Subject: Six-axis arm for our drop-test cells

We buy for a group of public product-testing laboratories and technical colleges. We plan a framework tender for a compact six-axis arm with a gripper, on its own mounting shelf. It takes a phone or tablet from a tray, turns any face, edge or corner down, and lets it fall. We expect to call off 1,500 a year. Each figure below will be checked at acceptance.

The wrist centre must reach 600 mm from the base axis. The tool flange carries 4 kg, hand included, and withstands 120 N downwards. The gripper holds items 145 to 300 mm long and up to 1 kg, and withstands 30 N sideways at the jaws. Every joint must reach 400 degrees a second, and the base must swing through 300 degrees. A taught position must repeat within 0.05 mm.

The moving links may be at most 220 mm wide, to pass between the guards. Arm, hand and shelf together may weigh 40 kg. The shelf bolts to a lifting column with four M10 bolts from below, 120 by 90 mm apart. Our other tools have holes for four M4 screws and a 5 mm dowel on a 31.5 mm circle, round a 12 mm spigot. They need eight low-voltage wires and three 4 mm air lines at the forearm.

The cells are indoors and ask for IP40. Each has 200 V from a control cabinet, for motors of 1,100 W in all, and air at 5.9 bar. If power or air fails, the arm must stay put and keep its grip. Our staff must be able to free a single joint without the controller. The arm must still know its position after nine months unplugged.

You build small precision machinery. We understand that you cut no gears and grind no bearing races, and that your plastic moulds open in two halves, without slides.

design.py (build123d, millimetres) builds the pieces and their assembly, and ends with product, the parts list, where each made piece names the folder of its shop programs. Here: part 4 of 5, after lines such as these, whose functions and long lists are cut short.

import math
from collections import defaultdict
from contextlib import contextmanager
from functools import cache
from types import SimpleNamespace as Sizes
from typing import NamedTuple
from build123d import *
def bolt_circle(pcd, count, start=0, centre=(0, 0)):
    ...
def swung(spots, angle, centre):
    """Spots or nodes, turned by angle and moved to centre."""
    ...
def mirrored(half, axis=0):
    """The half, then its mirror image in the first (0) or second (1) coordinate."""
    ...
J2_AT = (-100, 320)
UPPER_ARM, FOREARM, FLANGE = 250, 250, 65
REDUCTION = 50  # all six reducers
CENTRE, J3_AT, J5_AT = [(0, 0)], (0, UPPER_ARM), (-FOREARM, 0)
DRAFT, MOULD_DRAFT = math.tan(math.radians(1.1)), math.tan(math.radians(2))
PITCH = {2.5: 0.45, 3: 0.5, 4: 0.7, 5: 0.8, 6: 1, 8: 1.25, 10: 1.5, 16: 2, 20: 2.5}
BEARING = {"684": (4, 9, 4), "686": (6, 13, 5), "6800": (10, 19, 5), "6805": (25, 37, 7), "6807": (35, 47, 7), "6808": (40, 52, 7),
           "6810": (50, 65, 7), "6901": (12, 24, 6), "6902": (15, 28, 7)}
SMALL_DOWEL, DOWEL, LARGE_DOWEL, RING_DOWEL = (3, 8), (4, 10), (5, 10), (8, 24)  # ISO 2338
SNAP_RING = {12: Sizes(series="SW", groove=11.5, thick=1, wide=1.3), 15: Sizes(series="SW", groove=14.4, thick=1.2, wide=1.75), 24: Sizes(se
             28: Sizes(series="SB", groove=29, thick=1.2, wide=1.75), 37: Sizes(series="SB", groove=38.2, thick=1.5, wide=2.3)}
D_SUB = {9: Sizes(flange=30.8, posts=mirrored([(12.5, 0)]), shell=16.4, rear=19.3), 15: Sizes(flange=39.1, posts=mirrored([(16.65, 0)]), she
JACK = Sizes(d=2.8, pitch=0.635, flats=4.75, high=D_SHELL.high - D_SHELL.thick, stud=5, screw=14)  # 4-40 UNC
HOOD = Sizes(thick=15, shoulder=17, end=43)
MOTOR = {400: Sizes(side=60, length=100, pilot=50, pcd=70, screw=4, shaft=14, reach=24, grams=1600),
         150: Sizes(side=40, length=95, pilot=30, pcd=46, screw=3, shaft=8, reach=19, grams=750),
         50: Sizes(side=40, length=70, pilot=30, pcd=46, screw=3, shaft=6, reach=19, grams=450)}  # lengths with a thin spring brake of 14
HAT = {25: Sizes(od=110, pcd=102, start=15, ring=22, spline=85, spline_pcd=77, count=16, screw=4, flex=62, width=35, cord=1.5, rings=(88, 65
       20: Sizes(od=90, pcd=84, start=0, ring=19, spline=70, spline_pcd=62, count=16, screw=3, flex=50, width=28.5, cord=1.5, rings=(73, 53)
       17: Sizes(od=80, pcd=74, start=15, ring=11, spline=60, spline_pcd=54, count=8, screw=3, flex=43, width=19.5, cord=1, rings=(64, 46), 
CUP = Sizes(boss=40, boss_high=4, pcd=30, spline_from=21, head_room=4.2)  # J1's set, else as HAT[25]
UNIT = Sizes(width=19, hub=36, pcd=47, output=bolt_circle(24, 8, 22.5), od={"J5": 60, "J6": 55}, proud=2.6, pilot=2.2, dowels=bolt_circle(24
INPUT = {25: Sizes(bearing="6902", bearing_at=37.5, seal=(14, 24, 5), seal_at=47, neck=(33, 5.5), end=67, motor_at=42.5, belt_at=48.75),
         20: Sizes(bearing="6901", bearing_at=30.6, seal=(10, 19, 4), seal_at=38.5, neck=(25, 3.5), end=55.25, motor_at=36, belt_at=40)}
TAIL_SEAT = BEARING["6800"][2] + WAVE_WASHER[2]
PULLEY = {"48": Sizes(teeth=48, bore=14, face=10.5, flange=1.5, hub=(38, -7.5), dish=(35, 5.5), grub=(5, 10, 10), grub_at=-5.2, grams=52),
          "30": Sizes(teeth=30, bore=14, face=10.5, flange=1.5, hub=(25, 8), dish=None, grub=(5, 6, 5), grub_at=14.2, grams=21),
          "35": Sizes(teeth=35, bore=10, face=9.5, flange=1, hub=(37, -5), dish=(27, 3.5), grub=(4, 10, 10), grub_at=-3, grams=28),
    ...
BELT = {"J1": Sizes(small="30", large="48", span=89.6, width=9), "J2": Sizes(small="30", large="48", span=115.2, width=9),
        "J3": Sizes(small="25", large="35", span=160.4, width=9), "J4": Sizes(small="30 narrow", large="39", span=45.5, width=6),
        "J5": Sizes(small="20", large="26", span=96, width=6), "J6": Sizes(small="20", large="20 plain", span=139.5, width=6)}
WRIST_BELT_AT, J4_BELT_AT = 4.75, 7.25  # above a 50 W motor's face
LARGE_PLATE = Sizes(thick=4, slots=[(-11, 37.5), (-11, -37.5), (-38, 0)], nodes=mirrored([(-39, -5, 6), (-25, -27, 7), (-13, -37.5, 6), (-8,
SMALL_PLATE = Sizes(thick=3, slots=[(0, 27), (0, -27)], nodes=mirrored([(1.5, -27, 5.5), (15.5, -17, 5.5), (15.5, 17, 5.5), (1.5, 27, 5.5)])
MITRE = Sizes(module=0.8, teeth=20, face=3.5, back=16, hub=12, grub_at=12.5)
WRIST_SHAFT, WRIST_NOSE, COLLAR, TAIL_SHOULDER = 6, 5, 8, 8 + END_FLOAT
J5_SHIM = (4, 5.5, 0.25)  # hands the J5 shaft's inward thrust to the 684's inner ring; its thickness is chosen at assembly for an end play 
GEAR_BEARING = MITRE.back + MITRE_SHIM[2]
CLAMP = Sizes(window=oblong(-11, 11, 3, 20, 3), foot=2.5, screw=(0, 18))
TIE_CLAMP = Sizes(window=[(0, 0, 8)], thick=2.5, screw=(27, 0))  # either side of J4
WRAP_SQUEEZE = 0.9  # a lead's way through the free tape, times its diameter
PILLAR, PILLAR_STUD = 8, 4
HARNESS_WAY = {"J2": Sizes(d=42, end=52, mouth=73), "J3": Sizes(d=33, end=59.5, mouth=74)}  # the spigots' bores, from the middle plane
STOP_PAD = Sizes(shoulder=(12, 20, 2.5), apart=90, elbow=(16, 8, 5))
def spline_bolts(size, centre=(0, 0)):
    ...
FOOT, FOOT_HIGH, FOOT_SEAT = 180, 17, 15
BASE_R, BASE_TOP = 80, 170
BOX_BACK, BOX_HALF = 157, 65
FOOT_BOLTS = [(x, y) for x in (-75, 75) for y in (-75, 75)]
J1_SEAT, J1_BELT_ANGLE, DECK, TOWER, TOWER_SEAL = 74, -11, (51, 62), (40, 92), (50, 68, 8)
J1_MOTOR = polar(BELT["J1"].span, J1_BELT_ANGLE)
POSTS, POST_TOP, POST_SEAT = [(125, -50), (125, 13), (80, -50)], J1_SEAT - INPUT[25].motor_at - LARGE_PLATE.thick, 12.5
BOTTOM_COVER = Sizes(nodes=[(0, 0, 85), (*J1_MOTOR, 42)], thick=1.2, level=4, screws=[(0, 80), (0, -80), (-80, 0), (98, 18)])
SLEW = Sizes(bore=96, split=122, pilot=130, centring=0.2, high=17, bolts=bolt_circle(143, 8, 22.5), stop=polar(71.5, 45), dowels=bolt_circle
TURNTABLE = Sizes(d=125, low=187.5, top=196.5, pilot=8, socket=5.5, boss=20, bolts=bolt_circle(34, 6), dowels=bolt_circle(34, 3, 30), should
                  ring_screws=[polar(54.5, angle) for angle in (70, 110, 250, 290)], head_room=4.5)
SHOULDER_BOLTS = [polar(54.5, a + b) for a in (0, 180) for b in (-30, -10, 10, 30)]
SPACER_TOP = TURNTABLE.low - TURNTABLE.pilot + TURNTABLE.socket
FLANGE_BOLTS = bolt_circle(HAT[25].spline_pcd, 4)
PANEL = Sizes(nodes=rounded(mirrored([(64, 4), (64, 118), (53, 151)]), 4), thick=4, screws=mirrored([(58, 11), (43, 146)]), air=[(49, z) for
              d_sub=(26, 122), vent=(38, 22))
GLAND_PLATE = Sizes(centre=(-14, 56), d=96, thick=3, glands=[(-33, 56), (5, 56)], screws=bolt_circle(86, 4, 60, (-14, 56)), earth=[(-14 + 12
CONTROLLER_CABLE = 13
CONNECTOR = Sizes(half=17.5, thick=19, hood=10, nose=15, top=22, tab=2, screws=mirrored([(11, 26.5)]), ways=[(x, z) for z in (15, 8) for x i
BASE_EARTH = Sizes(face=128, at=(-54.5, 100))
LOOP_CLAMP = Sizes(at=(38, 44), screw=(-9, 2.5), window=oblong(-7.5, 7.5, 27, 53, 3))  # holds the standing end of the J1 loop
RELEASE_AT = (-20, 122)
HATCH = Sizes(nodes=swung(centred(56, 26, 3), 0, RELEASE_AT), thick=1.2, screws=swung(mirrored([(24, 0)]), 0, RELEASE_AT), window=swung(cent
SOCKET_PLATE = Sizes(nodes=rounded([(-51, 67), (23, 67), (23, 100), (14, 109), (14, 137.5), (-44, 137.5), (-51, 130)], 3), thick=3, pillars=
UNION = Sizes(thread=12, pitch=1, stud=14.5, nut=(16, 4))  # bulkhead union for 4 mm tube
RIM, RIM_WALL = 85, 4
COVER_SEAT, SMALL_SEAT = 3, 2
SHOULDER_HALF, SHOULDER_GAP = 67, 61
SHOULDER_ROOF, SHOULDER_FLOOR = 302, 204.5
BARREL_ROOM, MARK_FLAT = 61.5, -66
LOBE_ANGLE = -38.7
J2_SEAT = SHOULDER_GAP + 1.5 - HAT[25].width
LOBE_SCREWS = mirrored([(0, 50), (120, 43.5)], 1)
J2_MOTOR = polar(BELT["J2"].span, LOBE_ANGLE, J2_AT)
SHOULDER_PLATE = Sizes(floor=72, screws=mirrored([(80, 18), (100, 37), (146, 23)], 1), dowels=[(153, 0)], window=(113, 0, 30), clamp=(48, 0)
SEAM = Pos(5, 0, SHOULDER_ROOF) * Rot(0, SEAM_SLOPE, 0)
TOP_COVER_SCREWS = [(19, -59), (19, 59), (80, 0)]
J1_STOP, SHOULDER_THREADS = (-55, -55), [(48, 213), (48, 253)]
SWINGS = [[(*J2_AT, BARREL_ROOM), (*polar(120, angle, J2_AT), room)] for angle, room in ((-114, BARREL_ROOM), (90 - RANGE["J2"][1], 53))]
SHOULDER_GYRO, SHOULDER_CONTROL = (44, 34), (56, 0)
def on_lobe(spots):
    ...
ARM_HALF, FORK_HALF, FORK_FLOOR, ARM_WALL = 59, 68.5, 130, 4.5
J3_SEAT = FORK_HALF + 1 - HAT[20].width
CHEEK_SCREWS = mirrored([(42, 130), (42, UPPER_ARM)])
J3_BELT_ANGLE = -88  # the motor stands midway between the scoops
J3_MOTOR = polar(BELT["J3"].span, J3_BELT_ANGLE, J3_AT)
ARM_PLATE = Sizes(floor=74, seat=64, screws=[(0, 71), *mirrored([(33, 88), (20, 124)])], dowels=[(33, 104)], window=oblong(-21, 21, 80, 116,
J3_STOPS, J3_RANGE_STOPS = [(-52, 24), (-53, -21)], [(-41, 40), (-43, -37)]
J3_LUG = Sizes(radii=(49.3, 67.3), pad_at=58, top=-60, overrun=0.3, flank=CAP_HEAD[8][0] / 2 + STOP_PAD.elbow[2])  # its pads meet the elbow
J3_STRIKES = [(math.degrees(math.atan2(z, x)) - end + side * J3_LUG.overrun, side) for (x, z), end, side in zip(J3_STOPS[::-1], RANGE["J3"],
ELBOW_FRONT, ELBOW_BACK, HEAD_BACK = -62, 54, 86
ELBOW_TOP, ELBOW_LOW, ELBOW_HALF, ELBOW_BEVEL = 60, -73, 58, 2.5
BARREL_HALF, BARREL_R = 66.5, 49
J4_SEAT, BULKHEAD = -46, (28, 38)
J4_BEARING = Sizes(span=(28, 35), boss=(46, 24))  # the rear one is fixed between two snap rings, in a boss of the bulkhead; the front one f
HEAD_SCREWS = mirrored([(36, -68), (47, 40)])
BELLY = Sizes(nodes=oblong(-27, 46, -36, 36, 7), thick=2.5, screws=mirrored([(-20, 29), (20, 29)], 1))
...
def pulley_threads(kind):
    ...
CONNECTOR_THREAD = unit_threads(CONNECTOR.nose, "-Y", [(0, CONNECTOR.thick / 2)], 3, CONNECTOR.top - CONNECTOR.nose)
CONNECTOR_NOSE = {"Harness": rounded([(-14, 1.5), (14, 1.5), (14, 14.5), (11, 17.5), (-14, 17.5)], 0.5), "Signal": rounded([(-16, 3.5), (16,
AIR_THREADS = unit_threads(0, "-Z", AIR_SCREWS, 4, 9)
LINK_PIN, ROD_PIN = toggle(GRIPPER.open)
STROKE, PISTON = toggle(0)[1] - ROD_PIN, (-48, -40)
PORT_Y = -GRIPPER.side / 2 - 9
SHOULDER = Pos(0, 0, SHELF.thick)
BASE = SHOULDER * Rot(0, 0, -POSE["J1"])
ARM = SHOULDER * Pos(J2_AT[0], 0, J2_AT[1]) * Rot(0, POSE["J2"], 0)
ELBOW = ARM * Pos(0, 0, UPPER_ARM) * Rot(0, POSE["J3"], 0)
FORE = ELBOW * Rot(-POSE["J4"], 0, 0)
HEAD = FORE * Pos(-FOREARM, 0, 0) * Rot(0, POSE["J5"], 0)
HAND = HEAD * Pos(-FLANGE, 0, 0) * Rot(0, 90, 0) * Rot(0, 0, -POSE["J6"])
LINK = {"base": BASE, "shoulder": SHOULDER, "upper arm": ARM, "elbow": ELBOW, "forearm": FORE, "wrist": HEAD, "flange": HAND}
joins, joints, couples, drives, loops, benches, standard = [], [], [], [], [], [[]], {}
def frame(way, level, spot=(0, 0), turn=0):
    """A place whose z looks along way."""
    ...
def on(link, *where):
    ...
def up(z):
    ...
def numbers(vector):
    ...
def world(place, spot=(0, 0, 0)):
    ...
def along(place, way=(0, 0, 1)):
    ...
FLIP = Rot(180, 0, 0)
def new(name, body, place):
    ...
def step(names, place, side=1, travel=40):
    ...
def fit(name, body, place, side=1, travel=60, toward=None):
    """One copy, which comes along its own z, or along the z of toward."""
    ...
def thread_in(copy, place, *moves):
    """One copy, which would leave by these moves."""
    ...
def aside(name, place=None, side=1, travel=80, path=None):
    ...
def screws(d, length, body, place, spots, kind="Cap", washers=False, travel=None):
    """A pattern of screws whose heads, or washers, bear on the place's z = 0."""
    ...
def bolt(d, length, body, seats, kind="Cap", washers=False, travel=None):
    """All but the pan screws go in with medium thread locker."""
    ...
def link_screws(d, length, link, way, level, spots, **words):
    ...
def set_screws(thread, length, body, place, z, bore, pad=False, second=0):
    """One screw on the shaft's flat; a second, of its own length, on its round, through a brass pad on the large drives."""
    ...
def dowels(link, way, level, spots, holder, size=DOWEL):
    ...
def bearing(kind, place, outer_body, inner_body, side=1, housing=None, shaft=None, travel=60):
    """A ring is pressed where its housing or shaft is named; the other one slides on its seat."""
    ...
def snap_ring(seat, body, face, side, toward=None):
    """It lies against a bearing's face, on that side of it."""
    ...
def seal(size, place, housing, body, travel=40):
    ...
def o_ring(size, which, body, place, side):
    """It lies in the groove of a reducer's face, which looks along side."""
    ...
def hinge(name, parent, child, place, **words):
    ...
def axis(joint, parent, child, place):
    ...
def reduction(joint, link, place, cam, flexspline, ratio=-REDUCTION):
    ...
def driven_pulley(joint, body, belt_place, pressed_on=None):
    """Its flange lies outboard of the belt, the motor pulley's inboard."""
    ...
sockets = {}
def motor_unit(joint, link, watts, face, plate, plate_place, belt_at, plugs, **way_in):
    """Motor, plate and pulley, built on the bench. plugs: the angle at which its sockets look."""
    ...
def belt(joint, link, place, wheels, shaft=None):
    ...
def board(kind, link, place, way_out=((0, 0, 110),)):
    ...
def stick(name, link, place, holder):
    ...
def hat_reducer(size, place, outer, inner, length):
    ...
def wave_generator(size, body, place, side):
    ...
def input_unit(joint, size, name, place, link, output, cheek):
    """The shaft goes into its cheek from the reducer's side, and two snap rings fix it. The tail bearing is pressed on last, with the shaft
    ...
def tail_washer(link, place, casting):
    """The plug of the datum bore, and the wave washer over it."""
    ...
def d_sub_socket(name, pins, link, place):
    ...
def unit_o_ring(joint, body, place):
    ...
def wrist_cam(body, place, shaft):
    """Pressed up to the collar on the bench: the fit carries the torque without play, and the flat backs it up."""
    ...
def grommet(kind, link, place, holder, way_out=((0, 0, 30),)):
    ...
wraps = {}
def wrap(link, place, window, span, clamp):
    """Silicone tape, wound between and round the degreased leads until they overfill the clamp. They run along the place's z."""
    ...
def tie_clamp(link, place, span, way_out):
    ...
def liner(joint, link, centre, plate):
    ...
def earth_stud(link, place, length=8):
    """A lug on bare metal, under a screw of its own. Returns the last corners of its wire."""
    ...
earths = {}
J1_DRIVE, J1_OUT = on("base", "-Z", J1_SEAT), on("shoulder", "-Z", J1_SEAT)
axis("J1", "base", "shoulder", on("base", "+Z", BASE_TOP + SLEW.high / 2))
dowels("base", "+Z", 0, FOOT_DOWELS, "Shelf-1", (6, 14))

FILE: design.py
with aside("base", BASE):
    fit("Base", "base", BASE)
    seal(TOWER_SEAL, BASE * up(TOWER[1] - TOWER_SEAL[2]), "Base-1", "base", 100)
    thread_in(new("Loop clamp", "base", place := on("base", "+Z", DECK[1], LOOP_CLAMP.at)), place, (0, 0, 6), (-4, -4, 0), (0, 0, 120))
    screws(3, 8, "base", place * up(CLAMP.foot), [LOOP_CLAMP.screw], "Pan", travel=120)
    wrap("base", place * frame("+X", 0), LOOP_CLAMP.window, (-4, 4), "Loop clamp-1")
    step([new("Slewing outer ring", "base", BASE), new("Slewing inner ring", "shoulder", SHOULDER)], BASE)
    link_screws(8, 10, "base", "+Z", BASE_TOP + SLEW.high, [SLEW.stop])
    with aside("J1 column", BASE, travel=140):
        fit("J1 spacer", "shoulder", SHOULDER)
        fit("Wave washer", "shoulder", J1_OUT * up(-TAIL_SEAT))
        dowels("shoulder", "+Z", SPACER_TOP, TURNTABLE.dowels, "J1 spacer-1", LARGE_DOWEL)
        fit("Turntable", "shoulder", SHOULDER)
        link_screws(6, 16, "shoulder", "+Z", TURNTABLE.top - 6.5, TURNTABLE.bolts)
        dowels("shoulder", "+Z", TURNTABLE.top, TURNTABLE.shoulder_dowel, "Turntable-1")
        grommet("Slot", "shoulder", on("shoulder", "-Z", TURNTABLE.low - TURNTABLE.pilot), "Turntable-1")
    link_screws(4, 12, "shoulder", "+Z", TURNTABLE.top - TURNTABLE.head_room, TURNTABLE.ring_screws)
    # The ring floats in its pilot until here: it is bolted while a ground setting bush in the circular spline's seat centres the column's foot within 0.01.
    link_screws(5, 20, "base", "+Z", BASE_TOP + SLEW.high - SLEW.head_room, SLEW.bolts)
    # Ring and base are then reamed together and dowelled, so that a blow on the stop can't shift the setting.
    dowels("base", "+Z", BASE_TOP, SLEW.dowels, "Base-1", RING_DOWEL)
    with aside("J1 reducer", J1_DRIVE, travel=100):
        step([new("Cup flexspline", "shoulder", J1_OUT), new("Cup circular spline", "base", J1_DRIVE)], J1_DRIVE)
        o_ring(25, 1, "base", J1_DRIVE * up(CUP.spline_from), -1)
        o_ring(25, 1, "base", J1_DRIVE * up(HAT[25].width), 1)
    screws(6, 12, "shoulder", J1_OUT * up(CUP.boss_high), bolt_circle(CUP.pcd, 8), travel=90)
    screws(4, 20, "base", J1_DRIVE * up(HAT[25].width - CUP.head_room), spline_bolts(25), travel=70)
    with aside("J1 input", J1_DRIVE, travel=100):
        cam = input_unit("J1", 25, "Large input shaft", J1_DRIVE, "base", "shoulder", fit("Sealing flange", "base", J1_DRIVE))
        reduction("J1", "base", J1_DRIVE * up(HAT[25].width) * FLIP, cam, "Cup flexspline-1")
        driven = driven_pulley("J1", "J1 input", J1_DRIVE * up(INPUT[25].belt_at))
    screws(4, 16, "base", J1_DRIVE * up(HAT[25].width + 7), FLANGE_BOLTS)
    driver = motor_unit("J1", "base", 400, on("base", "-Z", POST_TOP + LARGE_PLATE.thick, J1_MOTOR), "J1 motor plate", BASE * up(POST_TOP), INPUT[25].belt_at - INPUT[25].motor_at, -90,
                        path=[[0, 0, 6], along(BASE, (130, 0, 0))])
    link_screws(4, 20, "base", "-Z", POST_SEAT, POSTS, washers=True)
    belt("J1", "base", on("base", "-Z", J1_SEAT - INPUT[25].belt_at, (0, 0), J1_BELT_ANGLE), [driver, driven])
    fit("Base bottom cover", "base", BASE * up(BOTTOM_COVER.level - BOTTOM_COVER.thick), -1)
    link_screws(3, 6, "base", "-Z", BOTTOM_COVER.level - BOTTOM_COVER.thick, BOTTOM_COVER.screws, kind="Pan")
    earths["base"] = earth_stud("base", on("base", "+X", BASE_EARTH.face, BASE_EARTH.at, -90))
    PANEL_FACE = on("base", "+X", BOX_BACK + PANEL.thick)
    INNER_FACE, INWARD = PANEL_FACE * up(-PANEL.thick - PILLAR - SOCKET_PLATE.thick), Rot(0, 180, 0)
    POWER_SOCKET, SIGNAL_SOCKET = HARNESS_SOCKETS = [INNER_FACE * Pos(*spot) * INWARD for spot in GLAND_PLATE.glands]
    with aside("connector plate", PANEL_FACE):
        fit("Connector plate", "base", PANEL_FACE * up(-PANEL.thick))
        step([new("Board pillar", "base", PANEL_FACE * Pos(*spot, -PANEL.thick) * INWARD) for spot in SOCKET_PLATE.pillars], PANEL_FACE, -1)
        with aside("socket plate", PANEL_FACE, -1):
            fit("Socket plate", "base", INNER_FACE)
            d_sub_socket("Brake release socket", 15, "base", RELEASE := INNER_FACE * Pos(*RELEASE_AT, SOCKET_PLATE.thick))
            for kind, place in zip(CONNECTOR_NOSE, HARNESS_SOCKETS):
                fit(f"{kind} socket", "base", place)
                screws(3, 5, "base", place * up(CONNECTOR.tab), CONNECTOR.screws, "Pan")
        bolt(3, 8, "base", [INNER_FACE * Pos(*spot) * INWARD for spot in SOCKET_PLATE.pillars], "Pan")
        BATTERY = board("battery", "base", INNER_FACE * Pos(*SOCKET_PLATE.board) * INWARD)
        fit("Hatch", "base", PANEL_FACE)
        screws(3, 5, "base", PANEL_FACE * up(HATCH.thick), HATCH.screws, "Pan")
        with aside("gland plate", PANEL_FACE):
            fit("Gland plate", "base", PANEL_FACE)
            for spot in GLAND_PLATE.glands:
                fit("Cable gland", "base", PANEL_FACE * Pos(*spot, GLAND_PLATE.thick) * Rot(0, 0, 30))
                fit("Gland nut", "base", PANEL_FACE * Pos(*spot) * Rot(0, 0, 30) * FLIP)
            earths["gland plate"] = earth_stud("base", PANEL_FACE * Pos(*GLAND_PLATE.earth[2]) * INWARD * Rot(0, 0, 25), 5)
            screws(4, 4, "base", PANEL_FACE * up(GLAND_PLATE.thick), GLAND_PLATE.earth[:2] + GLAND_PLATE.earth[3:], "Set")  # plugs in the spare earth threads
        screws(4, 8, "base", PANEL_FACE * up(GLAND_PLATE.thick), GLAND_PLATE.screws, "Pan")
        for kind, place in zip(CONNECTOR_NOSE, HARNESS_SOCKETS):
            fit(f"{kind} plug", "base", place, travel=8, toward=(hood := place * frame("-Y", -CONNECTOR.hood, (0, CONNECTOR.thick / 2))))
            screws(3, 30, "base", hood, CENTRE)
        step([new("Base air fitting", "base", PANEL_FACE * Pos(*spot)) for spot in PANEL.air], PANEL_FACE)
        fit("Vent plug", "base", PANEL_FACE * Pos(*PANEL.vent))
        step([new("Bulkhead nut", "base", PANEL_FACE * Pos(*spot, -PANEL.thick) * FLIP) for spot in (*PANEL.air, PANEL.vent)], PANEL_FACE, -1)
        d_sub_socket("User socket", 9, "base", PANEL_FACE * Pos(*PANEL.d_sub))
    screws(4, 10, "base", PANEL_FACE, PANEL.screws, "Pan")
link_screws(10, 35, "base", "+Z", FOOT_SEAT, FOOT_BOLTS, washers=True)
AIR_FACE = frame("+X", FOOT / 2 + BRACKET.off + BRACKET.thick)
REGULATOR, VALVE = AIR_FACE * Pos(*REGULATOR_AT), AIR_FACE * Pos(*VALVE_AT, -BRACKET.thick) * Rot(0, 0, 90) * FLIP
step([new("Bracket spacer", "base", frame("+X", FOOT / 2, spot)) for spot in SHELF.bolts], AIR_FACE)
with aside("air set", AIR_FACE):
    fit("Air bracket", "base", AIR_FACE * up(-BRACKET.thick))
    for unit, place in (("Filter regulator", REGULATOR), ("Solenoid valve", VALVE)):
        fit(unit, "base", place)
        screws(4, 14, "base", place * up(-BRACKET.thick) * FLIP, AIR_SCREWS)
screws(6, 40, "base", AIR_FACE, SHELF.bolts)

# ---------------------------------------------------------------- J2 and the shoulder
J2_DRIVE, J2_OUT, J3_DRIVE = on("shoulder", "+Y", J2_SEAT, J2_AT, 180), on("upper arm", "+Y", J2_SEAT), on("upper arm", "+Y", J3_SEAT, J3_AT, 180)
cams = {}
axis("J2", "shoulder", "upper arm", on("shoulder", "+Y", 0, J2_AT))
with aside("shoulder", SHOULDER):
    fit("Shoulder", "shoulder", SHOULDER)
    link_screws(8, 10, "shoulder", "-Z", TURNTABLE.top, [J1_STOP])
    cams["J2"] = input_unit("J2", 25, "Large input shaft", J2_DRIVE, "shoulder", "upper arm", "Shoulder-1")
    for (hub, end), side, out in zip(SWINGS, (1, -1), (48, 64)):
        normal = math.degrees(math.atan2(end[1] - hub[1], end[0] - hub[0]) + side * math.acos((hub[2] - end[2]) / math.dist(hub[:2], end[:2])))
        for spot in mirrored([(-side * out, STOP_PAD.apart / 2)], 1):
            stick("Shoulder stop pad", "shoulder", on("shoulder", "-Y", 0, J2_AT, normal) * frame("-X", BARREL_ROOM, spot), "Shoulder-1")
    dowels("shoulder", "-Y", -SHOULDER_HALF, on_lobe(SHOULDER_PLATE.dowels), "Shoulder-1")
link_screws(5, 25, "shoulder", "+Z", SHOULDER_FLOOR, SHOULDER_BOLTS, travel=130)
joins.append([fit("Shoulder blank", "shoulder", SHOULDER), "Shoulder-1", "glue"])
GYRO_1 = board("gyro", "shoulder", on("shoulder", "+Z", SHOULDER_FLOOR, SHOULDER_GYRO), [(0, 0, 15), (-2, -6, 0), (0, 0, 95)])
CONTROL_1 = board("control", "shoulder", on("shoulder", "+Z", SHOULDER_FLOOR, SHOULDER_CONTROL, 90), [(0, 0, 15), (0, 13, 0), (0, 0, 95)])
with aside("upper arm", J2_DRIVE, -1, 200):
    fit("Upper arm", "upper arm", ARM)
    bearing("6810", on("upper arm", "+Y", -ARM_HALF), "upper arm", "shoulder", -1, "Upper arm-1")
    cams["J3"] = input_unit("J3", 20, "J3 input shaft", J3_DRIVE, "upper arm", "elbow", "Upper arm-1")
    dowels("upper arm", "-Y", -ARM_HALF, ARM_PLATE.dowels, "Upper arm-1")
    tail_washer("upper arm", J2_OUT, "Upper arm-1")
    flexspline = hat_reducer(25, J2_OUT, "upper arm", ("shoulder", J2_DRIVE), 30)
reduction("J2", "shoulder", J2_DRIVE * up(HAT[25].width), cams["J2"], flexspline)
screws(4, 20, "shoulder", J2_DRIVE * up(INPUT[25].motor_at), spline_bolts(25))
LOBE_PLACE = SHOULDER * Pos(J2_AT[0], 0, J2_AT[1]) * Rot(0, -LOBE_ANGLE, 0)
fit("Shoulder plate", "shoulder", LOBE_PLACE, -1, toward=J2_DRIVE)
liner("J2", "shoulder", J2_AT, "Shoulder plate-1")
link_screws(4, 12, "shoulder", "-Y", -SHOULDER_PLATE.floor, on_lobe(SHOULDER_PLATE.screws))
driven = driven_pulley("J2", "J2 input", J2_DRIVE * up(INPUT[25].belt_at))
face = on("shoulder", "+Y", J2_SEAT + INPUT[25].motor_at, J2_MOTOR, LOBE_ANGLE)
driver = motor_unit("J2", "shoulder", 400, face, "J2 motor plate", face, INPUT[25].belt_at - INPUT[25].motor_at, -90,
                    path=[along(LOBE_PLACE, (0, 0, 1)), [0, 130, 0]])  # it comes in clear of the land, and is then pushed onto it
screws(4, 18, "shoulder", face * up(LARGE_PLATE.thick), LARGE_PLATE.slots, washers=True)
belt("J2", "shoulder", on("shoulder", "+Y", J2_SEAT + INPUT[25].belt_at, J2_AT, LOBE_ANGLE), [driver, driven])

# ---------------------------------------------------------------- J3, J4 and the elbow
J3_OUT, J4_DRIVE = on("elbow", "+Y", J3_SEAT), on("elbow", "-X", J4_SEAT, (0, 0), 180)
axis("J3", "upper arm", "elbow", on("upper arm", "+Y", 0, J3_AT))
axis("J4", "elbow", "forearm", J4_DRIVE * up(HAT[17].ring / 2))
with aside("elbow", J3_DRIVE, -1, 200):
    fit("Elbow", "elbow", ELBOW)
    bearing("6808", on("elbow", "+Y", -BARREL_HALF), "elbow", "upper arm", -1, "Elbow-1")
    link_screws(8, 10, "elbow", "-Y", -ELBOW_HALF, J3_STOPS)
    hat_reducer(17, J4_DRIVE, "elbow", ("forearm", on("forearm", "-X", J4_SEAT)), 16)
    _, outside, wide = BEARING["6805"]
    snap_ring(outside, "elbow", seat := on("elbow", "+X", J4_BEARING.span[0]), -1, 1)
    with aside("J4 input", J4_DRIVE, travel=130):
        shaft = fit("J4 hollow shaft", "J4 input", J4_DRIVE)
        bearing("6805", J4_DRIVE * up(-wide), "elbow", "J4 input", shaft=shaft)
        joins.append([cam := wave_generator(17, "J4 input", J4_DRIVE, 1), shaft, "glue"])  # retaining compound seals its seat against the grease
        reduction("J4", "elbow", J4_DRIVE, cam, "Circular spline 17-1", REDUCTION + 1)
    bearing("6805ZZ", seat, "elbow", "J4 input", shaft=shaft)  # pressed by its inner ring up to the shaft's shoulder, with the shaft's front end on an anvil
    snap_ring(outside, "elbow", seat * up(wide), 1)
    fit("J4 spacer", "J4 input", seat * up(wide))
    driven = driven_pulley("J4", "J4 input", on("elbow", "+X", BULKHEAD[1] + J4_BELT_AT, (0, 0), 180))
    face = on("elbow", "+X", BULKHEAD[1], J4_MOTOR, -90)
    driver = motor_unit("J4", "elbow", 50, face, "Small motor plate", face, J4_BELT_AT, 180)
    screws(4, 14, "elbow", face * up(SMALL_PLATE.thick), SMALL_PLATE.slots, washers=True)
    belt("J4", "elbow", on("elbow", "+X", BULKHEAD[1] + J4_BELT_AT, (0, 0), -90), [driver, driven])
    GYRO_2 = board("gyro", "elbow", on("elbow", "+X", BULKHEAD[1], ELBOW_GYRO))
    grommet("Bulkhead", "elbow", on("elbow", "+X", BULKHEAD[1] + 1), "Elbow-1")
    fit("Board pillar", "elbow", on("elbow", "+X", BULKHEAD[1] + 1, *swung([TIE_CLAMP.screw], -90, ELBOW_LANE)))
    tie_clamp("elbow", on("elbow", "+X", BULKHEAD[1] + 1 + PILLAR, ELBOW_LANE, -90), (-3, 6), [(0, 0, 40)])
    earths["elbow"] = earth_stud("elbow", on("elbow", "+X", BULKHEAD[1] + 1, ELBOW_EARTH, 180))
    LAMP = on("elbow", "+Z", ELBOW_TOP - 1, LAMP_AT)
    step([new("Lamp holder", "elbow", LAMP), new("Lamp lens", "elbow", LAMP)], LAMP)
    fit("Belly cover", "elbow", on("elbow", "-Z", ELBOW_LOW))
    link_screws(3, 8, "elbow", "-Z", ELBOW_LOW - BELLY.thick, BELLY.screws, kind="Pan")
    tail_washer("elbow", J3_OUT, "Elbow-1")
    flexspline = hat_reducer(20, J3_OUT, "elbow", ("upper arm", J3_DRIVE), 25)
reduction("J3", "upper arm", J3_DRIVE * up(HAT[20].width), cams["J3"], flexspline)
screws(3, 20, "upper arm", J3_DRIVE * up(INPUT[20].motor_at), spline_bolts(20))
with aside("arm plate", J3_DRIVE, -1):
    liner("J3", "upper arm", J3_AT, fit("Arm plate", "upper arm", ARM))
    for angle, side in J3_STRIKES:
        flank = on("upper arm", "-Y", J3_LUG.top, J3_AT, angle) * frame("-Y" if side > 0 else "+Y", side * J3_LUG.flank, (J3_LUG.pad_at, 0), 90 - 90 * side)
        stick("Elbow stop pad", "upper arm", flank * Rot(math.degrees(math.atan(MOULD_DRAFT)), 0, 0) * Pos(0, STOP_PAD.elbow[1] / 2), "Arm plate-1")
link_screws(4, 12, "upper arm", "-Y", -ARM_PLATE.seat, ARM_PLATE.screws)
driven = driven_pulley("J3", "J3 input", J3_DRIVE * up(INPUT[20].belt_at))
face = on("upper arm", "+Y", J3_SEAT + INPUT[20].motor_at, J3_MOTOR, J3_BELT_ANGLE)
driver = motor_unit("J3", "upper arm", 150, face, "Small motor plate", face, INPUT[20].belt_at - INPUT[20].motor_at, 0)
screws(4, 12, "upper arm", face * up(SMALL_PLATE.thick), SMALL_PLATE.slots, washers=True)
belt("J3", "upper arm", on("upper arm", "+Y", J3_SEAT + INPUT[20].belt_at, J3_AT, J3_BELT_ANGLE), [driver, driven])

# ---------------------------------------------------------------- J5, J6 and the forearm
with aside("forearm", J4_DRIVE, travel=140):
    fit("Forearm", "forearm", FORE)
    joins.append([fit("Cable sleeve", "forearm", on("forearm", "+X", SLEEVE.front)), "Forearm-1", "glue"])
    joins.append([fit("V-ring", "forearm", on("forearm", "+X", FORE_BACK - V_RING.wide), travel=140), "Cable sleeve-1", "press"])
    tie_clamp("forearm", on("forearm", "-X", FORE_INSIDE), (-6, 3), [(0, 0, 12), (70, 0, 0)])
link_screws(3, 14, "forearm", "-X", FORE_INSIDE, spline_bolts(17), travel=230)
step(plugs := [new("Blanking plug", "forearm", on("forearm", "-X", THROAT, spot)) for spot in spline_bolts(17)], J4_DRIVE, travel=110)
joins.extend([plug, "Forearm-1", "press"] for plug in plugs)
link_screws(8, 10, "forearm", "-X", THROAT_BOSS.face, CENTRE, travel=110)
dowels("elbow", "+X", ELBOW_BACK, STEADY.dowels, "Elbow-1", SMALL_DOWEL)
fit("Sleeve steady", "elbow", place := on("elbow", "+X", ELBOW_BACK))  # it goes on before the sleeve's bond sets
screws(3, 10, "elbow", place * up(STEADY.thick), STEADY.screws, "Pan", washers=True)
grommet("Sleeve", "forearm", on("forearm", "+X", SLEEVE.back), "Cable sleeve-1")
CONTROL_2 = board("control", "elbow", on("elbow", "+X", ELBOW_BACK, CONTROL_AT, 90))
J5_DRIVE, J5_OUT, J6_DRIVE = on("forearm", "+Y", WRIST.near, J5_AT), on("wrist", "+Y", WRIST.near), on("wrist", "+X", J6_SEAT, (0, 0), 90)
J6_OUT, PINION, CROSS = HAND * up(FLANGE_THICK), on("wrist", "+X", J6_SEAT, (0, 0), 180), on("wrist", "-Y", 0, (0, 0), 180 + 180 / MITRE.teeth)
J5_CAP, J6_CAP = on("forearm", "+Y", 0, J5_AT), on("forearm", "-Y", 0, J5_AT)
axis("J5", "forearm", "wrist", J5_CAP)
axis("J6", "wrist", "flange", J6_OUT * FLIP)
with aside("wrist", J4_DRIVE):
    fit("Wrist housing", "wrist", HEAD)
    with aside("J5 reducer", J5_DRIVE):
        step([new("J5 reducer case", "forearm", J5_DRIVE), flexspline := new("Wrist flexspline", "wrist", J5_OUT)], J5_DRIVE)
        dowels("wrist", "-Y", WRIST.near + 1.3, J5_DOWELS, flexspline, SMALL_DOWEL)
    screws(2.5, 8, "wrist", on("wrist", "-Y", WRIST.floor), J5_BOLTS, travel=55)
    bearing("684", J5_DRIVE * up(4), "wrist", "J5 input", housing=flexspline)
    unit_o_ring("J5", "forearm", J5_DRIVE)
    bearing("6807", on("wrist", "+Y", WRIST.far), "wrist", "forearm", -1, "Wrist housing-1")
    with aside("J6 head", J6_DRIVE, -1):
        fit("J6 housing", "wrist", J6_DRIVE)
        bearing("686", J6_DRIVE * up(NOSE_END - 5), "wrist", "J6 input", housing="J6 housing-1")
    link_screws(4, 12, "wrist", "-X", J6_SEAT + UNIT.width + 4.2, WRIST.screws)
    with aside("pinion shaft", PINION, -1):
        bearing("686", J6_DRIVE * up(UNIT.width), "wrist", "J6 input", shaft=fit("Pinion shaft", "J6 input", PINION))
        wrist_cam("J6 input", PINION, "Pinion shaft-1")
    gear = on("wrist", "-X", 0, (0, 0), 180)
    for name, place in (("Mitre shim", gear * up(MITRE.back)), ("Mitre gear", gear)):
        thread_in(new(name, "J6 input", place), HEAD, (GEAR_BEARING - GEAR_TIP + 1, 0, 0), (0, -60, 0))
    set_screws(3, 3, "J6 input", gear, MITRE.grub_at, WRIST_SHAFT)
    with aside("J6 reducer", J6_DRIVE, -1):
        step([new("J6 reducer case", "wrist", J6_DRIVE), new("Wrist flexspline", "flange", J6_OUT)], J6_DRIVE)
        bearing("684", J6_DRIVE * up(4), "flange", "J6 input", housing="Wrist flexspline-2")
        unit_o_ring("J6", "wrist", J6_DRIVE)
        dowels("flange", "-Z", FLANGE_THICK + 1.3, UNIT.dowels, "Wrist flexspline-2", SMALL_DOWEL)
    screws(3, 20, "wrist", J6_DRIVE * up(J6_HEADS) * FLIP, bolt_circle(UNIT.pcd, 6, 30))
    fit("Tool flange", "flange", J6_OUT, -1)
    screws(2.5, 8, "flange", HAND * up(2.7) * FLIP, UNIT.output)
reduction("J6", "wrist", PINION * up(UNIT.width) * FLIP, "Wrist wave generator-1", "Wrist flexspline-2")
with aside("J5 input", J5_CAP):
    bearing("686", J5_CAP * up(CAP_END), "forearm", "J5 input", shaft=fit("J5 shaft", "J5 input", J5_DRIVE))
    wrist_cam("J5 input", J5_DRIVE, "J5 shaft-1")
    fit("J5 shim", "J5 input", J5_DRIVE * up(TAIL_SHOULDER - J5_SHIM[2]), -1)
    fit("J5 bearing cap", "forearm", J5_CAP)
    wheels = {"J5": driven_pulley("J5", "J5 input", J5_CAP * up(MOTOR_LEDGE + WRIST_BELT_AT), "J5 shaft-1")}
reduction("J5", "forearm", J5_CAP * up(CAP_END), "Wrist wave generator-2", "Wrist flexspline-1")
screws(3, 12, "forearm", J5_CAP * up(CAP_TOP), CAP_BOLTS)
with aside("J6 cross shaft", J6_CAP):
    fit("J6 bearing cap", "forearm", J6_CAP)
    bearing("686", J6_CAP * up(GEAR_BEARING), "forearm", "J6 cross shaft", -1, "J6 bearing cap-1")
    with aside("cross shaft", CROSS):
        bearing("686", J6_CAP * up(CAP_TOP - 5), "forearm", "J6 cross shaft", -1, shaft=fit("Cross shaft", "J6 cross shaft", CROSS))
        wheels["J6"] = driven_pulley("J6", "J6 cross shaft", CROSS * up(MOTOR_LEDGE + WRIST_BELT_AT), "Cross shaft-1")
    fit("Mitre shim", "J6 cross shaft", CROSS * up(MITRE.back), -1)
    fit("Mitre gear", "J6 cross shaft", CROSS, -1)
    set_screws(3, 3, "J6 cross shaft", CROSS, MITRE.grub_at, WRIST_SHAFT)
screws(3, 8, "forearm", J6_CAP * up(CAP_SEAT["J6"] + CAP.thick), CAP_BOLTS)

hinge("J6 cross shaft", "wrist", "J6 cross shaft", CROSS * up(GEAR_BEARING))  # it runs in the forearm's cap, on the J5 axis; its turns are counted from the wrist
couples.append({"follows": "J6 cross shaft", "drive": "J6 input", "ratio": -1, "between": ["Mitre gear-2", "Mitre gear-1"]})
for joint, plugs, cap in (("J5", -90, J5_CAP), ("J6", 90, J6_CAP)):
    face = cap * Pos(BELT[joint].span, 0, MOTOR_LEDGE)
    wheels[joint] = [motor_unit(joint, "forearm", 50, face, "Small motor plate", face, WRIST_BELT_AT, plugs), wheels[joint]]
    screws(4, 10, "forearm", face * up(SMALL_PLATE.thick), SMALL_PLATE.slots, washers=True)
belt("J5", "forearm", J5_CAP * up(MOTOR_LEDGE + WRIST_BELT_AT), wheels["J5"])
belt("J6", "forearm", J6_CAP * up(MOTOR_LEDGE + WRIST_BELT_AT), wheels["J6"], "J6 cross shaft")
DECK_PLACE = FORE * up(FORE_DECK)
with aside("user plate", DECK_PLACE):
    fit("User plate", "forearm", DECK_PLACE)
    step([new("Arm air fitting", "forearm", DECK_PLACE * frame("-X", USER.front, spot)) for spot in USER.air], J4_DRIVE)
    ELBOWS = [DECK_PLACE * frame("+X", USER.front + USER.front_wall, (y, z), -90 - math.copysign(30, y)) for y, z in USER.air]
    for place in ELBOWS:
        thread_in(new("Air elbow", "forearm", place), place, (0, 0, AIR_ELBOW.stud + 0.1), (40, 0, 0))
    d_sub_socket("User socket", 9, "forearm", PLUG := DECK_PLACE * SOCKET_SEAT * frame("-X", 0, (0, 0), 180))
screws(3, 8, "forearm", DECK_PLACE * up(COVER_SEAT), USER.screws, "Pan")
fit("User plug", "forearm", PLUG, travel=10)
step([new("Jack screw", "forearm", PLUG * Pos(*spot, HOOD.shoulder)) for spot in D_SUB[9].posts], PLUG)
fit("Hose clip", "forearm", place := FORE * Pos(CLIP.x, 0, CLIP.seat))
screws(3, 6, "forearm", place * up(CLIP.foot), [CLIP.screw], "Pan")

# ---------------------------------------------------------------- covers
for link, place in (("shoulder", LOBE_PLACE * frame("-Y", -SHOULDER_PLATE.floor - 1, SHOULDER_PLATE.clamp)), ("upper arm", on("upper arm", "-Y", -ARM_PLATE.floor, ARM_PLATE.clamp, 90))):
    clamp = fit("Harness clamp", link, place)
    screws(3, 8, link, place * up(CLAMP.foot), [CLAMP.screw], "Pan")
    wrap(link, place * frame("+X", 0), CLAMP.window, (-5, 5), clamp)
earths["shoulder"] = earth_stud("shoulder", LOBE_PLACE * frame("-Y", -SHOULDER_PLATE.floor - 1, SHOULDER_PLATE.earth))
earths["upper arm"] = earth_stud("upper arm", on("upper arm", "-Y", -ARM_PLATE.floor, ARM_PLATE.earth, -110))
earths["forearm"] = earth_stud("forearm", on("forearm", "+Y", FORE_FLOOR, FORE_EARTH, -12))
for way, side in (("+Y", 1), ("-Y", -1)):
    fit("Shoulder cover", "shoulder", place := LOBE_PLACE * frame(way, side * RIM))
    screws(4, 10, "shoulder", place * up(COVER_SEAT), LOBE_SCREWS, "Pan")
    fit("Arm cover", "upper arm", place := on("upper arm", way, side * RIM, (0, 0), 90 + 90 * side))
    screws(4, 10, "upper arm", place * up(COVER_SEAT), CHEEK_SCREWS, "Pan")
    fit("Forearm cover", "forearm", place := on("forearm", way, side * FORE_RIM))
    screws(3, 8, "forearm", place * up(SMALL_SEAT), FORE_SCREWS, "Pan")
for name, link, place, spots in (("Top cover", "shoulder", SHOULDER * SEAM, TOP_COVER_SCREWS), ("Head cover", "elbow", on("elbow", "+X", ELBOW_BACK), HEAD_SCREWS)):
    fit(name, link, place, travel=30)
    screws(4, 10, link, place * up(COVER_SEAT), spots, "Pan")

# ---------------------------------------------------------------- hand
dowels("flange", "-Z", -0.5, TOOL_DOWEL, "Tool flange-1", LARGE_DOWEL)
fit("Hand adapter", "flange", HAND, -1)
link_screws(4, 12, "flange", "-Z", -ADAPTER.seat, TOOL_BOLTS)
gripper = [new("Gripper body", "flange", HAND), new("Gripper piston", "piston", HAND)]
joints.append({"name": "grip", "type": "slide", "on": "flange", "moves": "piston", "at": numbers(world(HAND, (0, 0, PISTON[0]))), "axis": along(HAND), "range": [0, round(STROKE, 2)]})
drives.append({"joint": "grip", "by": gripper[:], "rated": 550, "peak": 650, "speed": 150})  # 40 mm bore at 0.5 MPa
fingers = {}
for side, half in (("right", HAND), ("left", HAND * Rot(0, 0, 180))):
    fingers[side] = half * Pos(GRIPPER.pivot[0], 0, GRIPPER.pivot[1]) * Rot(0, -GRIPPER.open, 0)
    link_place = half * frame("-Y", -0.57, (0, ROD_PIN), math.degrees(math.atan2(LINK_PIN[1] - ROD_PIN, LINK_PIN[0])))
    gripper += [new("Gripper finger", f"{side} finger", fingers[side]), new("Gripper link", f"{side} link", link_place)]
    hinge(f"{side} finger", "flange", f"{side} finger", half * frame("-Y", 0, GRIPPER.pivot), range=[-GRIPPER.open, 0])
    hinge(f"{side} link", "piston", f"{side} link", link_place)
    loops.append({"between": [f"{side} link", f"{side} finger"], "at": numbers(world(link_place, (GRIPPER.link, 0, 2))), "axis": along(link_place)})
with aside("gripper", HAND, -1):
    step(gripper, HAND, -1)
    for side, place in fingers.items():
        fit("Finger rail", f"{side} finger", place, -1)
        screws(5, 12, f"{side} finger", place * up(RAIL.top - RAIL.thick + RAIL.head_room) * FLIP, RAIL.bolts)
        jaw = fit("Jaw", f"{side} finger", under := place * up(RAIL.top - RAIL.thick), -1)
        stick("Jaw pad", f"{side} finger", under * frame("-X", JAW.end - JAW.leg, (0, JAW.pad[1] / 2 - JAW.long)), jaw)
        screws(5, 16, f"{side} finger", place * up(RAIL.top - RAIL.head_room), JAW.bolts, travel=25)
link_screws(5, 45, "flange", "-Z", GRIPPER.low + 7, GRIPPER.bolts, travel=120)
fit("Part sensor", "flange", EYE := on("flange", "-Y", -15, SENSOR.at, SENSOR.tilt))
screws(3, 16, "flange", EYE * up(SENSOR.thick), SENSOR.screws)

# ---------------------------------------------------------------- harness
LANE, LOOP_TOP = 4.2, 96
cables = []


def way_in(link, *spots):
    return [(link, world(LINK[link], spot)) for spot in spots]


# The bundle doubles back in the base, and this loop rolls round the column at half of J1's turn; at J2, J3 and J4 it twists along the axis.
# It is clamped on each link. J4's turn is spread over the 190 mm between the clamps of elbow and forearm, and reaches no plug or fitting.
TRUNK = [*way_in("base", (42, 44, 100), (-28, 48, 100), (-28, 48, 153), (48, 38, 153), (48, -35.5, 142), (0, -35.5, 132)),
         *way_in("shoulder", (35.5, 0, 231), (35.5, -42, 231), (-2, -44, 244), (-22, -84, 257.5), (J2_AT[0], -84, J2_AT[1])),
         *way_in("upper arm", (0, -34, 0), (0, -34, 89), (0, -87, 108), (0, -87, UPPER_ARM + 5)),
         *way_in("elbow", (0, *ELBOW_LANE), (76, *ELBOW_LANE), (76, 0, 0)), *way_in("forearm", (FORE_INSIDE - 1, 0, 0), (-91, 0, 0))]
# Behind the base's clamp it hangs in a service loop beside the J1 motor, as do that motor's leads and the base's earth:
# the connector plate comes 90 mm out with all of them on it, for the plugs and the backup cell on its back.
SERVICE_LOOP = [TRUNK[0], *way_in("base", (66, 42.6, 100), (66, 38, 34), (116, 30, 34), (113.5, 30, LOOP_TOP))]
TO_SHOULDER, TO_SHOULDER_PLATE, TO_ARM, TO_ARM_PLATE, TO_ELBOW, TO_FOREARM = 6, 10, 12, 14, 16, len(TRUNK)


def alongside(corners, offset):
    """The way that starts so far off these corners, and keeps its side through every bend."""
    runs, way = [(b - a).normalized() for (_, a), (_, b) in zip(corners, corners[1:])], []
    for (link, spot), before, after in zip(corners, [runs[0], *runs], [*runs, runs[-1]]):
        mitre = offset - before * (offset.dot(before + after) / before.dot(before + after))
        way.append((link, spot + mitre))
        offset = mitre - after * mitre.dot(after)
    return way


def lane(column, row, corners, rise=0):
    """One cable's way in the bundle: from the top of the service loop, raised by rise, through so many corners of the trunk."""
    run = (TRUNK[1][1] - TRUNK[0][1]).normalized()
    across = run.cross(Vector(0, 0, 1))
    offset = (across * row + across.cross(run) * column) * LANE
    (link, top), *loop = alongside(SERVICE_LOOP, offset)[:0:-1]
    return [(link, top + Vector(0, 0, rise)), *loop, *alongside(TRUNK, offset)[:corners]]


def cable(d, finish, way, radius=32):
    """Lays a cable along its corners, each rounded as widely as its neighbours allow."""
    spots = [spot for _, spot in way]
    runs = [b - a for a, b in zip(spots, spots[1:])]
    turns = [0, *(math.tan(math.radians(a.get_angle(b)) / 2) for a, b in zip(runs, runs[1:])), 0]
    room = [run.length / max(a + b, 1e-6) for run, a, b in zip(runs, turns, turns[1:])]
    through = [(way[0][0], spots[0], runs[0])]
    for k in range(1, len(runs)):
        reach = min(radius, room[k - 1], room[k]) * turns[k]
        for run, side in ((runs[k - 1], -1), (runs[k], 1)):
            spot = spots[k] + run.normalized() * side * reach
            if min((spot - through[-1][1]).length, (spot - spots[-1]).length) > 1.5:
                through.append((way[k][0], spot, run))
    through.append((way[-1][0], spots[-1], runs[-1]))
    cables.append({"d": d, "finish": finish, "through": [[link, numbers(spot), numbers(run.normalized())] for link, spot, run in through]})


def from_socket(place, way, rise=14, beside=0):
    x, z = CONNECTOR.ways[way]
    return [("base", world(place, (x, CONNECTOR.top + y, z + beside))) for y in (0, rise)]


def into_trunk(place, way, column, row, corners, beside=0):
    """From a socket, over into the service loop; the power leads first pass behind the J1 motor."""
    head, bundle = from_socket(place, way, 18 + 2 * column, beside), lane(column, row, corners, 2 * column)
    across = Vector(along(BASE, (0, 1, 0)))
    behind = head[1][1] + across * (bundle[0][1] - head[1][1]).dot(across)
    return [*head, *([("base", behind)] if place is POWER_SOCKET else []), *bundle]


def to_board(link, place, x, y):
    return [(link, world(place, (x, y, z))) for z in (14, 0.5)]


POWER, SIGNAL, AIR, EARTH = "black rubber", "grey plastic", "blue plastic", "green plastic"
for place, finish in zip(HARNESS_SOCKETS, (POWER, SIGNAL)):
    cable(CONTROLLER_CABLE, finish, [("base", world(place, (0, 0, z))) for z in (-6, -100)])
for k, plug in enumerate(sockets["J1"]):
    x, z = 122.5 - 4 * k, 46 + 4 * k
    cable((4, 3)[k], (POWER, SIGNAL)[k], [*from_socket(HARNESS_SOCKETS[k], 1), *way_in("base", (x, 17, 92), (x, 17, z), (82 + 12 * k, 17, z)), *plug], 14)
for joint, way, corners, lanes, sizes, by in (("J2", 2, TO_SHOULDER, ((3, -1), (3, 0)), (4, 3), None), ("J3", 3, TO_ARM, ((2, 0), (-2, 0)), (3.5, 3), None),
                                              ("J4", 4, TO_ELBOW, ((2, 1), (2, -1)), (3, 2.5), None),
                                              ("J5", 8, TO_FOREARM, ((1, 1), (1, -1)), (3, 2.5), -12), ("J6", 9, TO_FOREARM, ((-1, 1), (-1, -1)), (3, 2.5), 12)):
    for k, plug in enumerate(sockets[joint]):
        detours = {"J2": way_in("shoulder", (40 - 4 * k, -13, 215), (42 - 4 * k, -15, 262)), "J3": [], "J4": way_in("elbow", (-20 - 4 * k, -27, -20 - 4 * k))}
        between = way_in("forearm", (-85, by + 4 * k, 27)) if by else detours[joint]
        cable(sizes[k], (POWER, SIGNAL)[k], [*into_trunk(HARNESS_SOCKETS[k], way, *lanes[k], corners), *between, *plug])
cable(2.5, SIGNAL, [*into_trunk(SIGNAL_SOCKET, 6, 3, 1, TO_SHOULDER), *way_in("shoulder", (32, -12, 205), (34, -8, 228.1)), *to_board("shoulder", CONTROL_1, -7, 8)])
cable(2, SIGNAL, [*to_board("shoulder", CONTROL_1, 7, 8)[::-1], *to_board("shoulder", GYRO_1, 0, -7)])
cable(2.5, SIGNAL, [*into_trunk(SIGNAL_SOCKET, 7, -2, 1, TO_ELBOW), *way_in("elbow", (18, -36, 11), (76, -36, 11), (78, 10, 14)), *to_board("elbow", CONTROL_2, -7, 8)])
cable(2, SIGNAL, [*to_board("elbow", CONTROL_2, 7, 8)[::-1], *way_in("elbow", (72, 8, 24)), *to_board("elbow", GYRO_2, 0, -7)[1:]])
for row, beside, pin in zip((-0.8, -1.2), (2.5, -2.5), bolt_circle(3, 2, 90, LAMP_AT)):
    cable(1.5, POWER, [*into_trunk(POWER_SOCKET, 6, -2, row, TO_ELBOW, beside), *way_in("elbow", (-8, -12 + pin[1] - LAMP_AT[1], 24), (8, pin[1], 45), (*pin, 45), (*pin, ELBOW_TOP - 10))])
cable(2, SIGNAL, [*from_socket(SIGNAL_SOCKET, 0, 8), ("base", world(BATTERY, (0, -22, 14))), *to_board("base", BATTERY, 0, -10)])
cable(3, POWER, [*from_socket(POWER_SOCKET, 7), *(("base", world(RELEASE, (-4, y, -8))) for y in (-20, 0))])
cable(2.5, EARTH, [*(("base", world(POWER_SOCKET, (8, -CONNECTOR.hood - y, 5))) for y in (0, 10)), *earths["gland plate"]])
cable(2.5, EARTH, [*from_socket(POWER_SOCKET, 0, 10), *way_in("base", (120, -52, 88), (95, -53, 88), (95, -53, 40), (130.7, -54.5, 40)), *earths["base"]])
for link, where, corners, between in (("shoulder", (-0.55, -1.45), TO_SHOULDER_PLATE, []), ("upper arm", (0.55, -1.45), TO_ARM_PLATE, []),
                                      ("elbow", (-0.55, 1.45), TO_ELBOW, [(18, -41, 10), (56, -41, 10), (56, -49, 24)]), ("forearm", (0.55, 1.45), TO_FOREARM, [(-85, 8, 27), (-110, 12, 27)])):
    cable(1.8, EARTH, [*into_trunk(POWER_SOCKET, 5, *where, corners), *way_in(link, *between), *earths[link]])
cable(3, SIGNAL, [*way_in("base", (BOX_BACK - 2, *PANEL.d_sub), (142, *PANEL.d_sub)), *lane(0, 0, TO_FOREARM, 26), *(("forearm", world(PLUG, (0, 0, z))) for z in (-17, -6))])
for (y, z), outlet, where, rise in zip(PANEL.air, ELBOWS, ((1, 0), (0, 1), (0, -1), (-1, 0)), (27, 14, 9, 4)):
    cable(4, AIR, [*way_in("base", (BOX_BACK, y, z), (146.5, y, z), (134, y, z), (134, y, LOOP_TOP + rise)), *lane(*where, TO_FOREARM, rise),
                   *(("forearm", world(outlet, (x, 0, AIR_ELBOW.high))) for x in (AIR_ELBOW.reach + 6, 4))])


def hand_loop(side):
    off, clip = 3.4 * side, CLIP.tubes * side
    return [*way_in("forearm", (CLIP.x + 12, clip, CLIP.way), (-180, clip, CLIP.way), (-272, off - 4, 46 + off)),
            *way_in("flange", (-70 - off, -24, -104 - off), (30, PORT_Y, -154 - off), (104 + off, PORT_Y, -136 - off), (92 + off, PORT_Y, -42 + off))]


cable(2.5, POWER, [("forearm", world(PLUG, (0, 0, HOOD.end))), *hand_loop(0)[1:-1], *way_in("flange", (90, PORT_Y + 8, -56)), *(("flange", world(EYE, (x, 0, 5.5))) for x in (42, 22.5))], 60)
for k, port in enumerate(GRIPPER.ports):
    (y, z), inlet = USER.air[1 + k], PANEL.air[1 + k]
    cable(4, POWER, [*way_in("forearm", (USER.front - 4, y, FORE_DECK + z), (-118, y, FORE_DECK + z)), *hand_loop(1 - 2 * k), *way_in("flange", (42, PORT_Y, port), (22, PORT_Y, port))], 60)
    cable(4, POWER, [*(("base", world(VALVE, (8 - 16 * k, reach, 13))) for reach in (9, 72)), *way_in("base", (212, *inlet), (BOX_BACK + 8, *inlet))])
cable(4, POWER, [("base", world(REGULATOR, (26, 0, 22))), *(("base", world(VALVE, (0, 0, z))) for z in (-BRACKET.thick - 22, 0))])
# The supply hose and the two-core leads of the valve's coils end at the shelf's rear edge, where the cell's drag chain takes them on
cable(6, POWER, [("base", world(REGULATOR, spot)) for spot in (INLET, (INLET[0], -78, 22), (20, -78, 5), (156, -78, 5))])
cable(3, POWER, [("base", world(VALVE, spot)) for spot in ((48, 0, 13), (80, 0, 13), (80, 40, 22), (-49, 60, 30), (-49, 110, 30))])
cable(3, POWER, [("base", world(VALVE, spot)) for spot in ((-40, 7.5, 13), (-40, 25, 13), (-49, 60, 26), (-49, 110, 26))])


def make_wrap(link):
    """Drawn free: a little over its clamp, and a little under each lead that passes through it."""
    size = wraps[link]
    with BuildPart() as tape:
        add(prism(size.window, "Z", *size.span, grow=0.2))
        for lead in cables:
            spots = [world(size.place.inverse(), spot) for _, spot, _ in lead["through"]]
            for a, b in zip(spots, spots[1:]):
                if a.Z * b.Z < 0:
                    cut(Solid.make_cylinder(WRAP_SQUEEZE * lead["d"] / 2, (b - a).length + 12, Plane(a, z_dir=b - a).offset(-6)))
    return tape.part


# ---------------------------------------------------------------- list of pieces
def threads(cuts):
    return [{"male": False, "d": h.d, "pitch": PITCH[h.d], "from": numbers(mouth := point(h.way, h.level, *spot)), "to": numbers(mouth - heading(h.way) * h.depth)}
            for h in cuts for spot in h.spots]


def stud(d, length, pitch=None):
    return [{"male": True, "d": d, "pitch": pitch or PITCH[d], "from": [0, 0, 0], "to": [0, 0, -length]}]


def nut_thread(d, pitch, high, low=0):
    return [{"male": False, "d": d, "pitch": pitch, "from": [0, 0, low], "to": [0, 0, high]}]


def made(material, finish, *names):
    return {name: {"folder": name.lower().replace(" ", "_"), "material": material, "finish": finish} for name in names}


def bought(name, grams, finish="steel", material="steel", tapped=(), threaded=()):
    return {"bought": name, "grams": grams, "finish": finish, "material": material, "threads": [*threads(tapped), *threaded]}


WHITE = "#ececea"
WRIST_UNIT, TOGGLE = "strain wave reducer unit, size 14, 50:1, high torque, to order", "pneumatic toggle gripper, cylinder bore 40, with two speed controllers with pilot check valves"
PIECES = {
    **made("aluminium A356", f"{WHITE} paint", "Base", "Shoulder", "Shoulder plate", "Upper arm", "Arm plate", "Elbow", "Forearm", "User plate"),  # the foundry delivers them in T6
    **made("ABS V0", f"{WHITE} plastic", "Shoulder cover", "Arm cover", "Forearm cover", "Top cover", "Head cover", "Belly cover"),
    **made("aluminium 6061-T6", "aluminium", "Turntable", "Sealing flange", "Wrist housing", "J6 housing", "J5 bearing cap", "J6 bearing cap", "J4 spacer", "Bracket spacer", "Hand adapter", "Finger rail", "Jaw", "Shelf"),
    **made("alloy steel 42CrMo4", "steel", "Large input shaft", "J3 input shaft", "J4 hollow shaft", "J5 shaft", "Pinion shaft", "Cross shaft", "J1 spacer"),
    **made("stainless steel 303", "stainless steel", "Tool flange"), **made("stainless steel 304", "stainless steel", "Cable sleeve"), **made("brass C360", "brass", "Brass pad"),
    **made("mild steel S235", "zinc steel", "J1 motor plate", "J2 motor plate", "Small motor plate", "Base bottom cover", "Connector plate", "Socket plate", "Gland plate", "Hatch"),
    **made("aluminium 5052-H32", "aluminium", "Air bracket"), **made("acetal (POM)", "black plastic", "Sleeve steady"), **made("FR4", "green plastic", "Gyro board", "Control board", "Battery board"),
    **{f"{part} {watts} W": bought(f"AC servo motor 200 V {watts} W with thin 24 V spring brake and absolute encoder", round(size.grams * share), finish, tapped=holes)
       for watts, size in MOTOR.items() for part, share, finish, holes in (("Motor", 0.86, "black paint", motor_threads(watts)), ("Rotor", 0.14, "steel", ()))},
    **{f"{part} {size}": bought(f"strain wave reducer, size {size}, 50:1", round(grams * share), tapped=holes)
       for size, grams in ((25, 1310), (20, 810), (17, 420)) for part, share, holes in (("Flexspline", 0.43, ()), ("Circular spline", 0.44, spline_threads(size)), ("Wave generator", 0.13, cam_threads(size)))},
    "Cup flexspline": bought("strain wave reducer, size 25, 50:1", 55), "Cup circular spline": bought("strain wave reducer, size 25, 50:1", 230, tapped=CUP_THREADS),
    "J5 reducer case": bought(WRIST_UNIT, 240, tapped=J5_CASE_THREADS), "J6 reducer case": bought(WRIST_UNIT, 175),
    "Wrist flexspline": bought(WRIST_UNIT, 65, tapped=UNIT_OUTPUT), "Wrist wave generator": bought(WRIST_UNIT, 30),
    "Slewing outer ring": bought("crossed roller bearing 96 x 160 x 17 with mounting holes, to order", 1000, "stainless steel", tapped=SLEW_STOP),
    "Slewing inner ring": bought("crossed roller bearing 96 x 160 x 17 with mounting holes, to order", 600, tapped=SLEW_THREADS),
    "Mitre gear": bought("hardened mitre gear, module 0.8, 20 teeth", 8, tapped=MITRE_THREADS),
    **{f"{joint} belt": bought(f"timing belt GT3 {length}-3MGT-{BELT[joint].width}", round(length * BELT[joint].width / 400), "black rubber", "rubber CR")
       for joint, length in zip(BELT, (297, 348, 411, 195, 261, 339))},
    **{f"Pulley {kind}": bought(f"timing pulley 3MGT, {size.teeth} hobbed teeth, {size.face} wide, bore {size.bore} and hub finished to order", size.grams, "aluminium", "aluminium", pulley_threads(kind))
       for kind, size in PULLEY.items()},
    "Wave washer": bought("wave washer 15 x 18.6, 2.7 free, 20 N at 2 mm, for bearing preload", 0.2, material="stainless spring steel 301"),
    "J5 shim": bought("shim ring 4 x 5.5 for a bearing's inner ring, 0.1 to 0.5 thick in steps of 0.05", 0.02, material="stainless spring steel 301"),
    "Mitre shim": bought("shim ring 6 x 8 for a bearing's inner ring, 0.1 to 1 thick in steps of 0.05", 0.09, material="stainless spring steel 301"),
    **{f"Snap ring {size.series}{seat}": {**bought(f"snap ring (circlip without lugs) {size.series} {seat}", round(seat * size.thick * size.wide / 44, 1), "blackened steel", "spring steel"), "flexible": True}
       for seat, size in SNAP_RING.items()},
    "Cup plug": bought("cup plug DIN 443, 14", 1.6, "zinc steel"),
    **{f"{joint} liner": bought(f"split flared cable bushing for a {way.d} mm hole", round(way.d * (way.mouth - way.end + 6) / 260, 1), "black rubber", "TPU") for joint, way in HARNESS_WAY.items()},
    "Board pillar": bought("hexagon pillar M3 x 8, male and female", 1.5, "brass", "brass", unit_threads(PILLAR, "+Z", CENTRE, 3, 6), stud(3, PILLAR_STUD)),
    "Base air fitting": bought("push-in bulkhead union M12 x 1 for 4 mm tube", 22, "nickel", "brass", threaded=stud(UNION.thread, UNION.stud, UNION.pitch)),
    "Arm air fitting": bought("push-in fitting M5 with gasket, for 4 mm tube", 3, "nickel", "brass", threaded=stud(5, AIR_ELBOW.stud)),
    "Air elbow": bought("push-in swivel elbow M5 with gasket, for 4 mm tube", 4, "nickel", "brass", threaded=stud(5, AIR_ELBOW.stud)),
    "Vent plug": bought("blanking plug M12 x 1", 18, "nickel", "brass", threaded=stud(UNION.thread, 10, UNION.pitch)),
    "Bulkhead nut": {**bought("lock nut M12 x 1", 3.5, "nickel", "brass"), "threads": nut_thread(UNION.thread, UNION.pitch, UNION.nut[1])},
    "V-ring": bought("V-ring seal VA-18", 0.8, "black rubber", "rubber NBR"),
    **{f"{link} stop pad": bought("self-adhesive urethane bumper pad 95 Shore A, {} x {} x {}".format(*size), 0.7, "black rubber", "TPU") for link, size in (("Shoulder", STOP_PAD.shoulder), ("Elbow", STOP_PAD.elbow))},
    "Jaw pad": bought("self-adhesive urethane pad 60 Shore A, {} x {} x {}".format(*JAW.pad), 3.4, "#c89020 plastic", "TPU"),
    "Shoulder blank": bought("self-adhesive polycarbonate film 74 x 41 x 0.5", 2, f"{WHITE} plastic", "PC"),
    "Blanking plug": bought("rubber blanking plug for a 6.5 mm hole", 0.25, "light grey rubber", "rubber EPDM"),
    **{f"{kind} grommet": bought(f"split grommet for a {size} mm hole", grams, "black rubber", "TPU") for kind, size, grams in (("Slot", "18 x 40", 2.5), ("Bulkhead", "23 x 30", 5), ("Sleeve", "16", 0.3))},
    "Loop clamp": bought("stand-off cable tie clamp, 15 x 26", 3, "light grey plastic", "PA6"), "Tie clamp": bought("screw-mount cable tie clamp with a 27 mm arm", 1, "light grey plastic", "PA6"),
    **{f"{link.capitalize()} wrap": bought("self-fusing silicone tape, as wound", 2, "grey rubber", "silicone") for link in wraps},
    "Harness socket": bought("rack and panel socket, 38 crimp contacts, 250 V 8.5 A", 18, "dark grey plastic", "PBT-GF30 V0", CONNECTOR_THREAD),
    "Harness plug": bought("rack and panel plug with side entry hood, 38 crimp contacts, 250 V 8.5 A", 30, "dark grey plastic", "PBT-GF30 V0"),
    "Signal socket": bought("low rack and panel socket, 50 crimp contacts, 50 V 3 A", 16, "light grey plastic", "PBT-GF30 V0", CONNECTOR_THREAD),
    "Signal plug": bought("low rack and panel plug with side entry hood, 50 crimp contacts, 50 V 3 A", 27, "light grey plastic", "PBT-GF30 V0"),
    "Cable gland": bought("cable gland M25 x 1.5", 25, "light grey plastic", "PA6", threaded=stud(25, 9, 1.5)),
    "Gland nut": {**bought("lock nut M25 x 1.5", 3, "light grey plastic", "PA6"), "threads": nut_thread(25, 1.5, 5)},
    "Earth lug": bought("crimp ring lug M4 for an earth lead", 0.6, "tin", "copper"), "Earth lock washer": bought("serrated lock washer DIN 6798 A 4.3", 0.14),
    "User socket": bought("D-sub socket DE-9 with snap-in crimp contacts, 30 V 1 A", 8), "User plug": bought("D-sub plug DE-9 with hood, 30 V 1 A", 24, "nickel", "zinc"),
    "Brake release socket": bought("D-sub socket DA-15 with snap-in crimp contacts, 30 V 1 A", 11),
    "Jack post": bought("D-sub jack post 4-40 UNC with M3 stud", 0.9, "nickel", "brass", threaded=[*stud(3, JACK.stud), *nut_thread(JACK.d, JACK.pitch, JACK.high, JACK.high / 4)]),
    "Jack screw": bought("D-sub jack screw 4-40 UNC", 1, "nickel", threaded=stud(JACK.d, JACK.screw, JACK.pitch)),
    "Harness clamp": bought("screw-mount cable tie clamp, 22 x 17", 2, "light grey plastic", "PA6"), "Heat sheet": bought("self-adhesive thermal pad 50 x 32 x 3", 9, "grey rubber", "silicone"),
    "Hose clip": bought("screw-mount cable tie clamp", 1, "light grey plastic", "PA6"), "Part sensor": bought("photoelectric sensor 24 V 0.5 W", 14, "light grey plastic", "ABS"),
    "Lamp holder": bought("amber LED indicator lamp 24 V 0.5 W", 4, "black plastic", "PA6", threaded=stud(8, 9)), "Lamp lens": bought("amber LED indicator lamp 24 V 0.5 W", 1, "#f06018 plastic", "PC"),
    "Filter regulator": bought("filter regulator 1/8 with gauge and key-locked knob, 0.05 to 0.85 MPa", 250, "light grey paint", "aluminium", AIR_THREADS),
    "Solenoid valve": bought("5/2 double solenoid valve, detented, 24 V 0.4 W", 85, "light grey paint", "aluminium", AIR_THREADS),
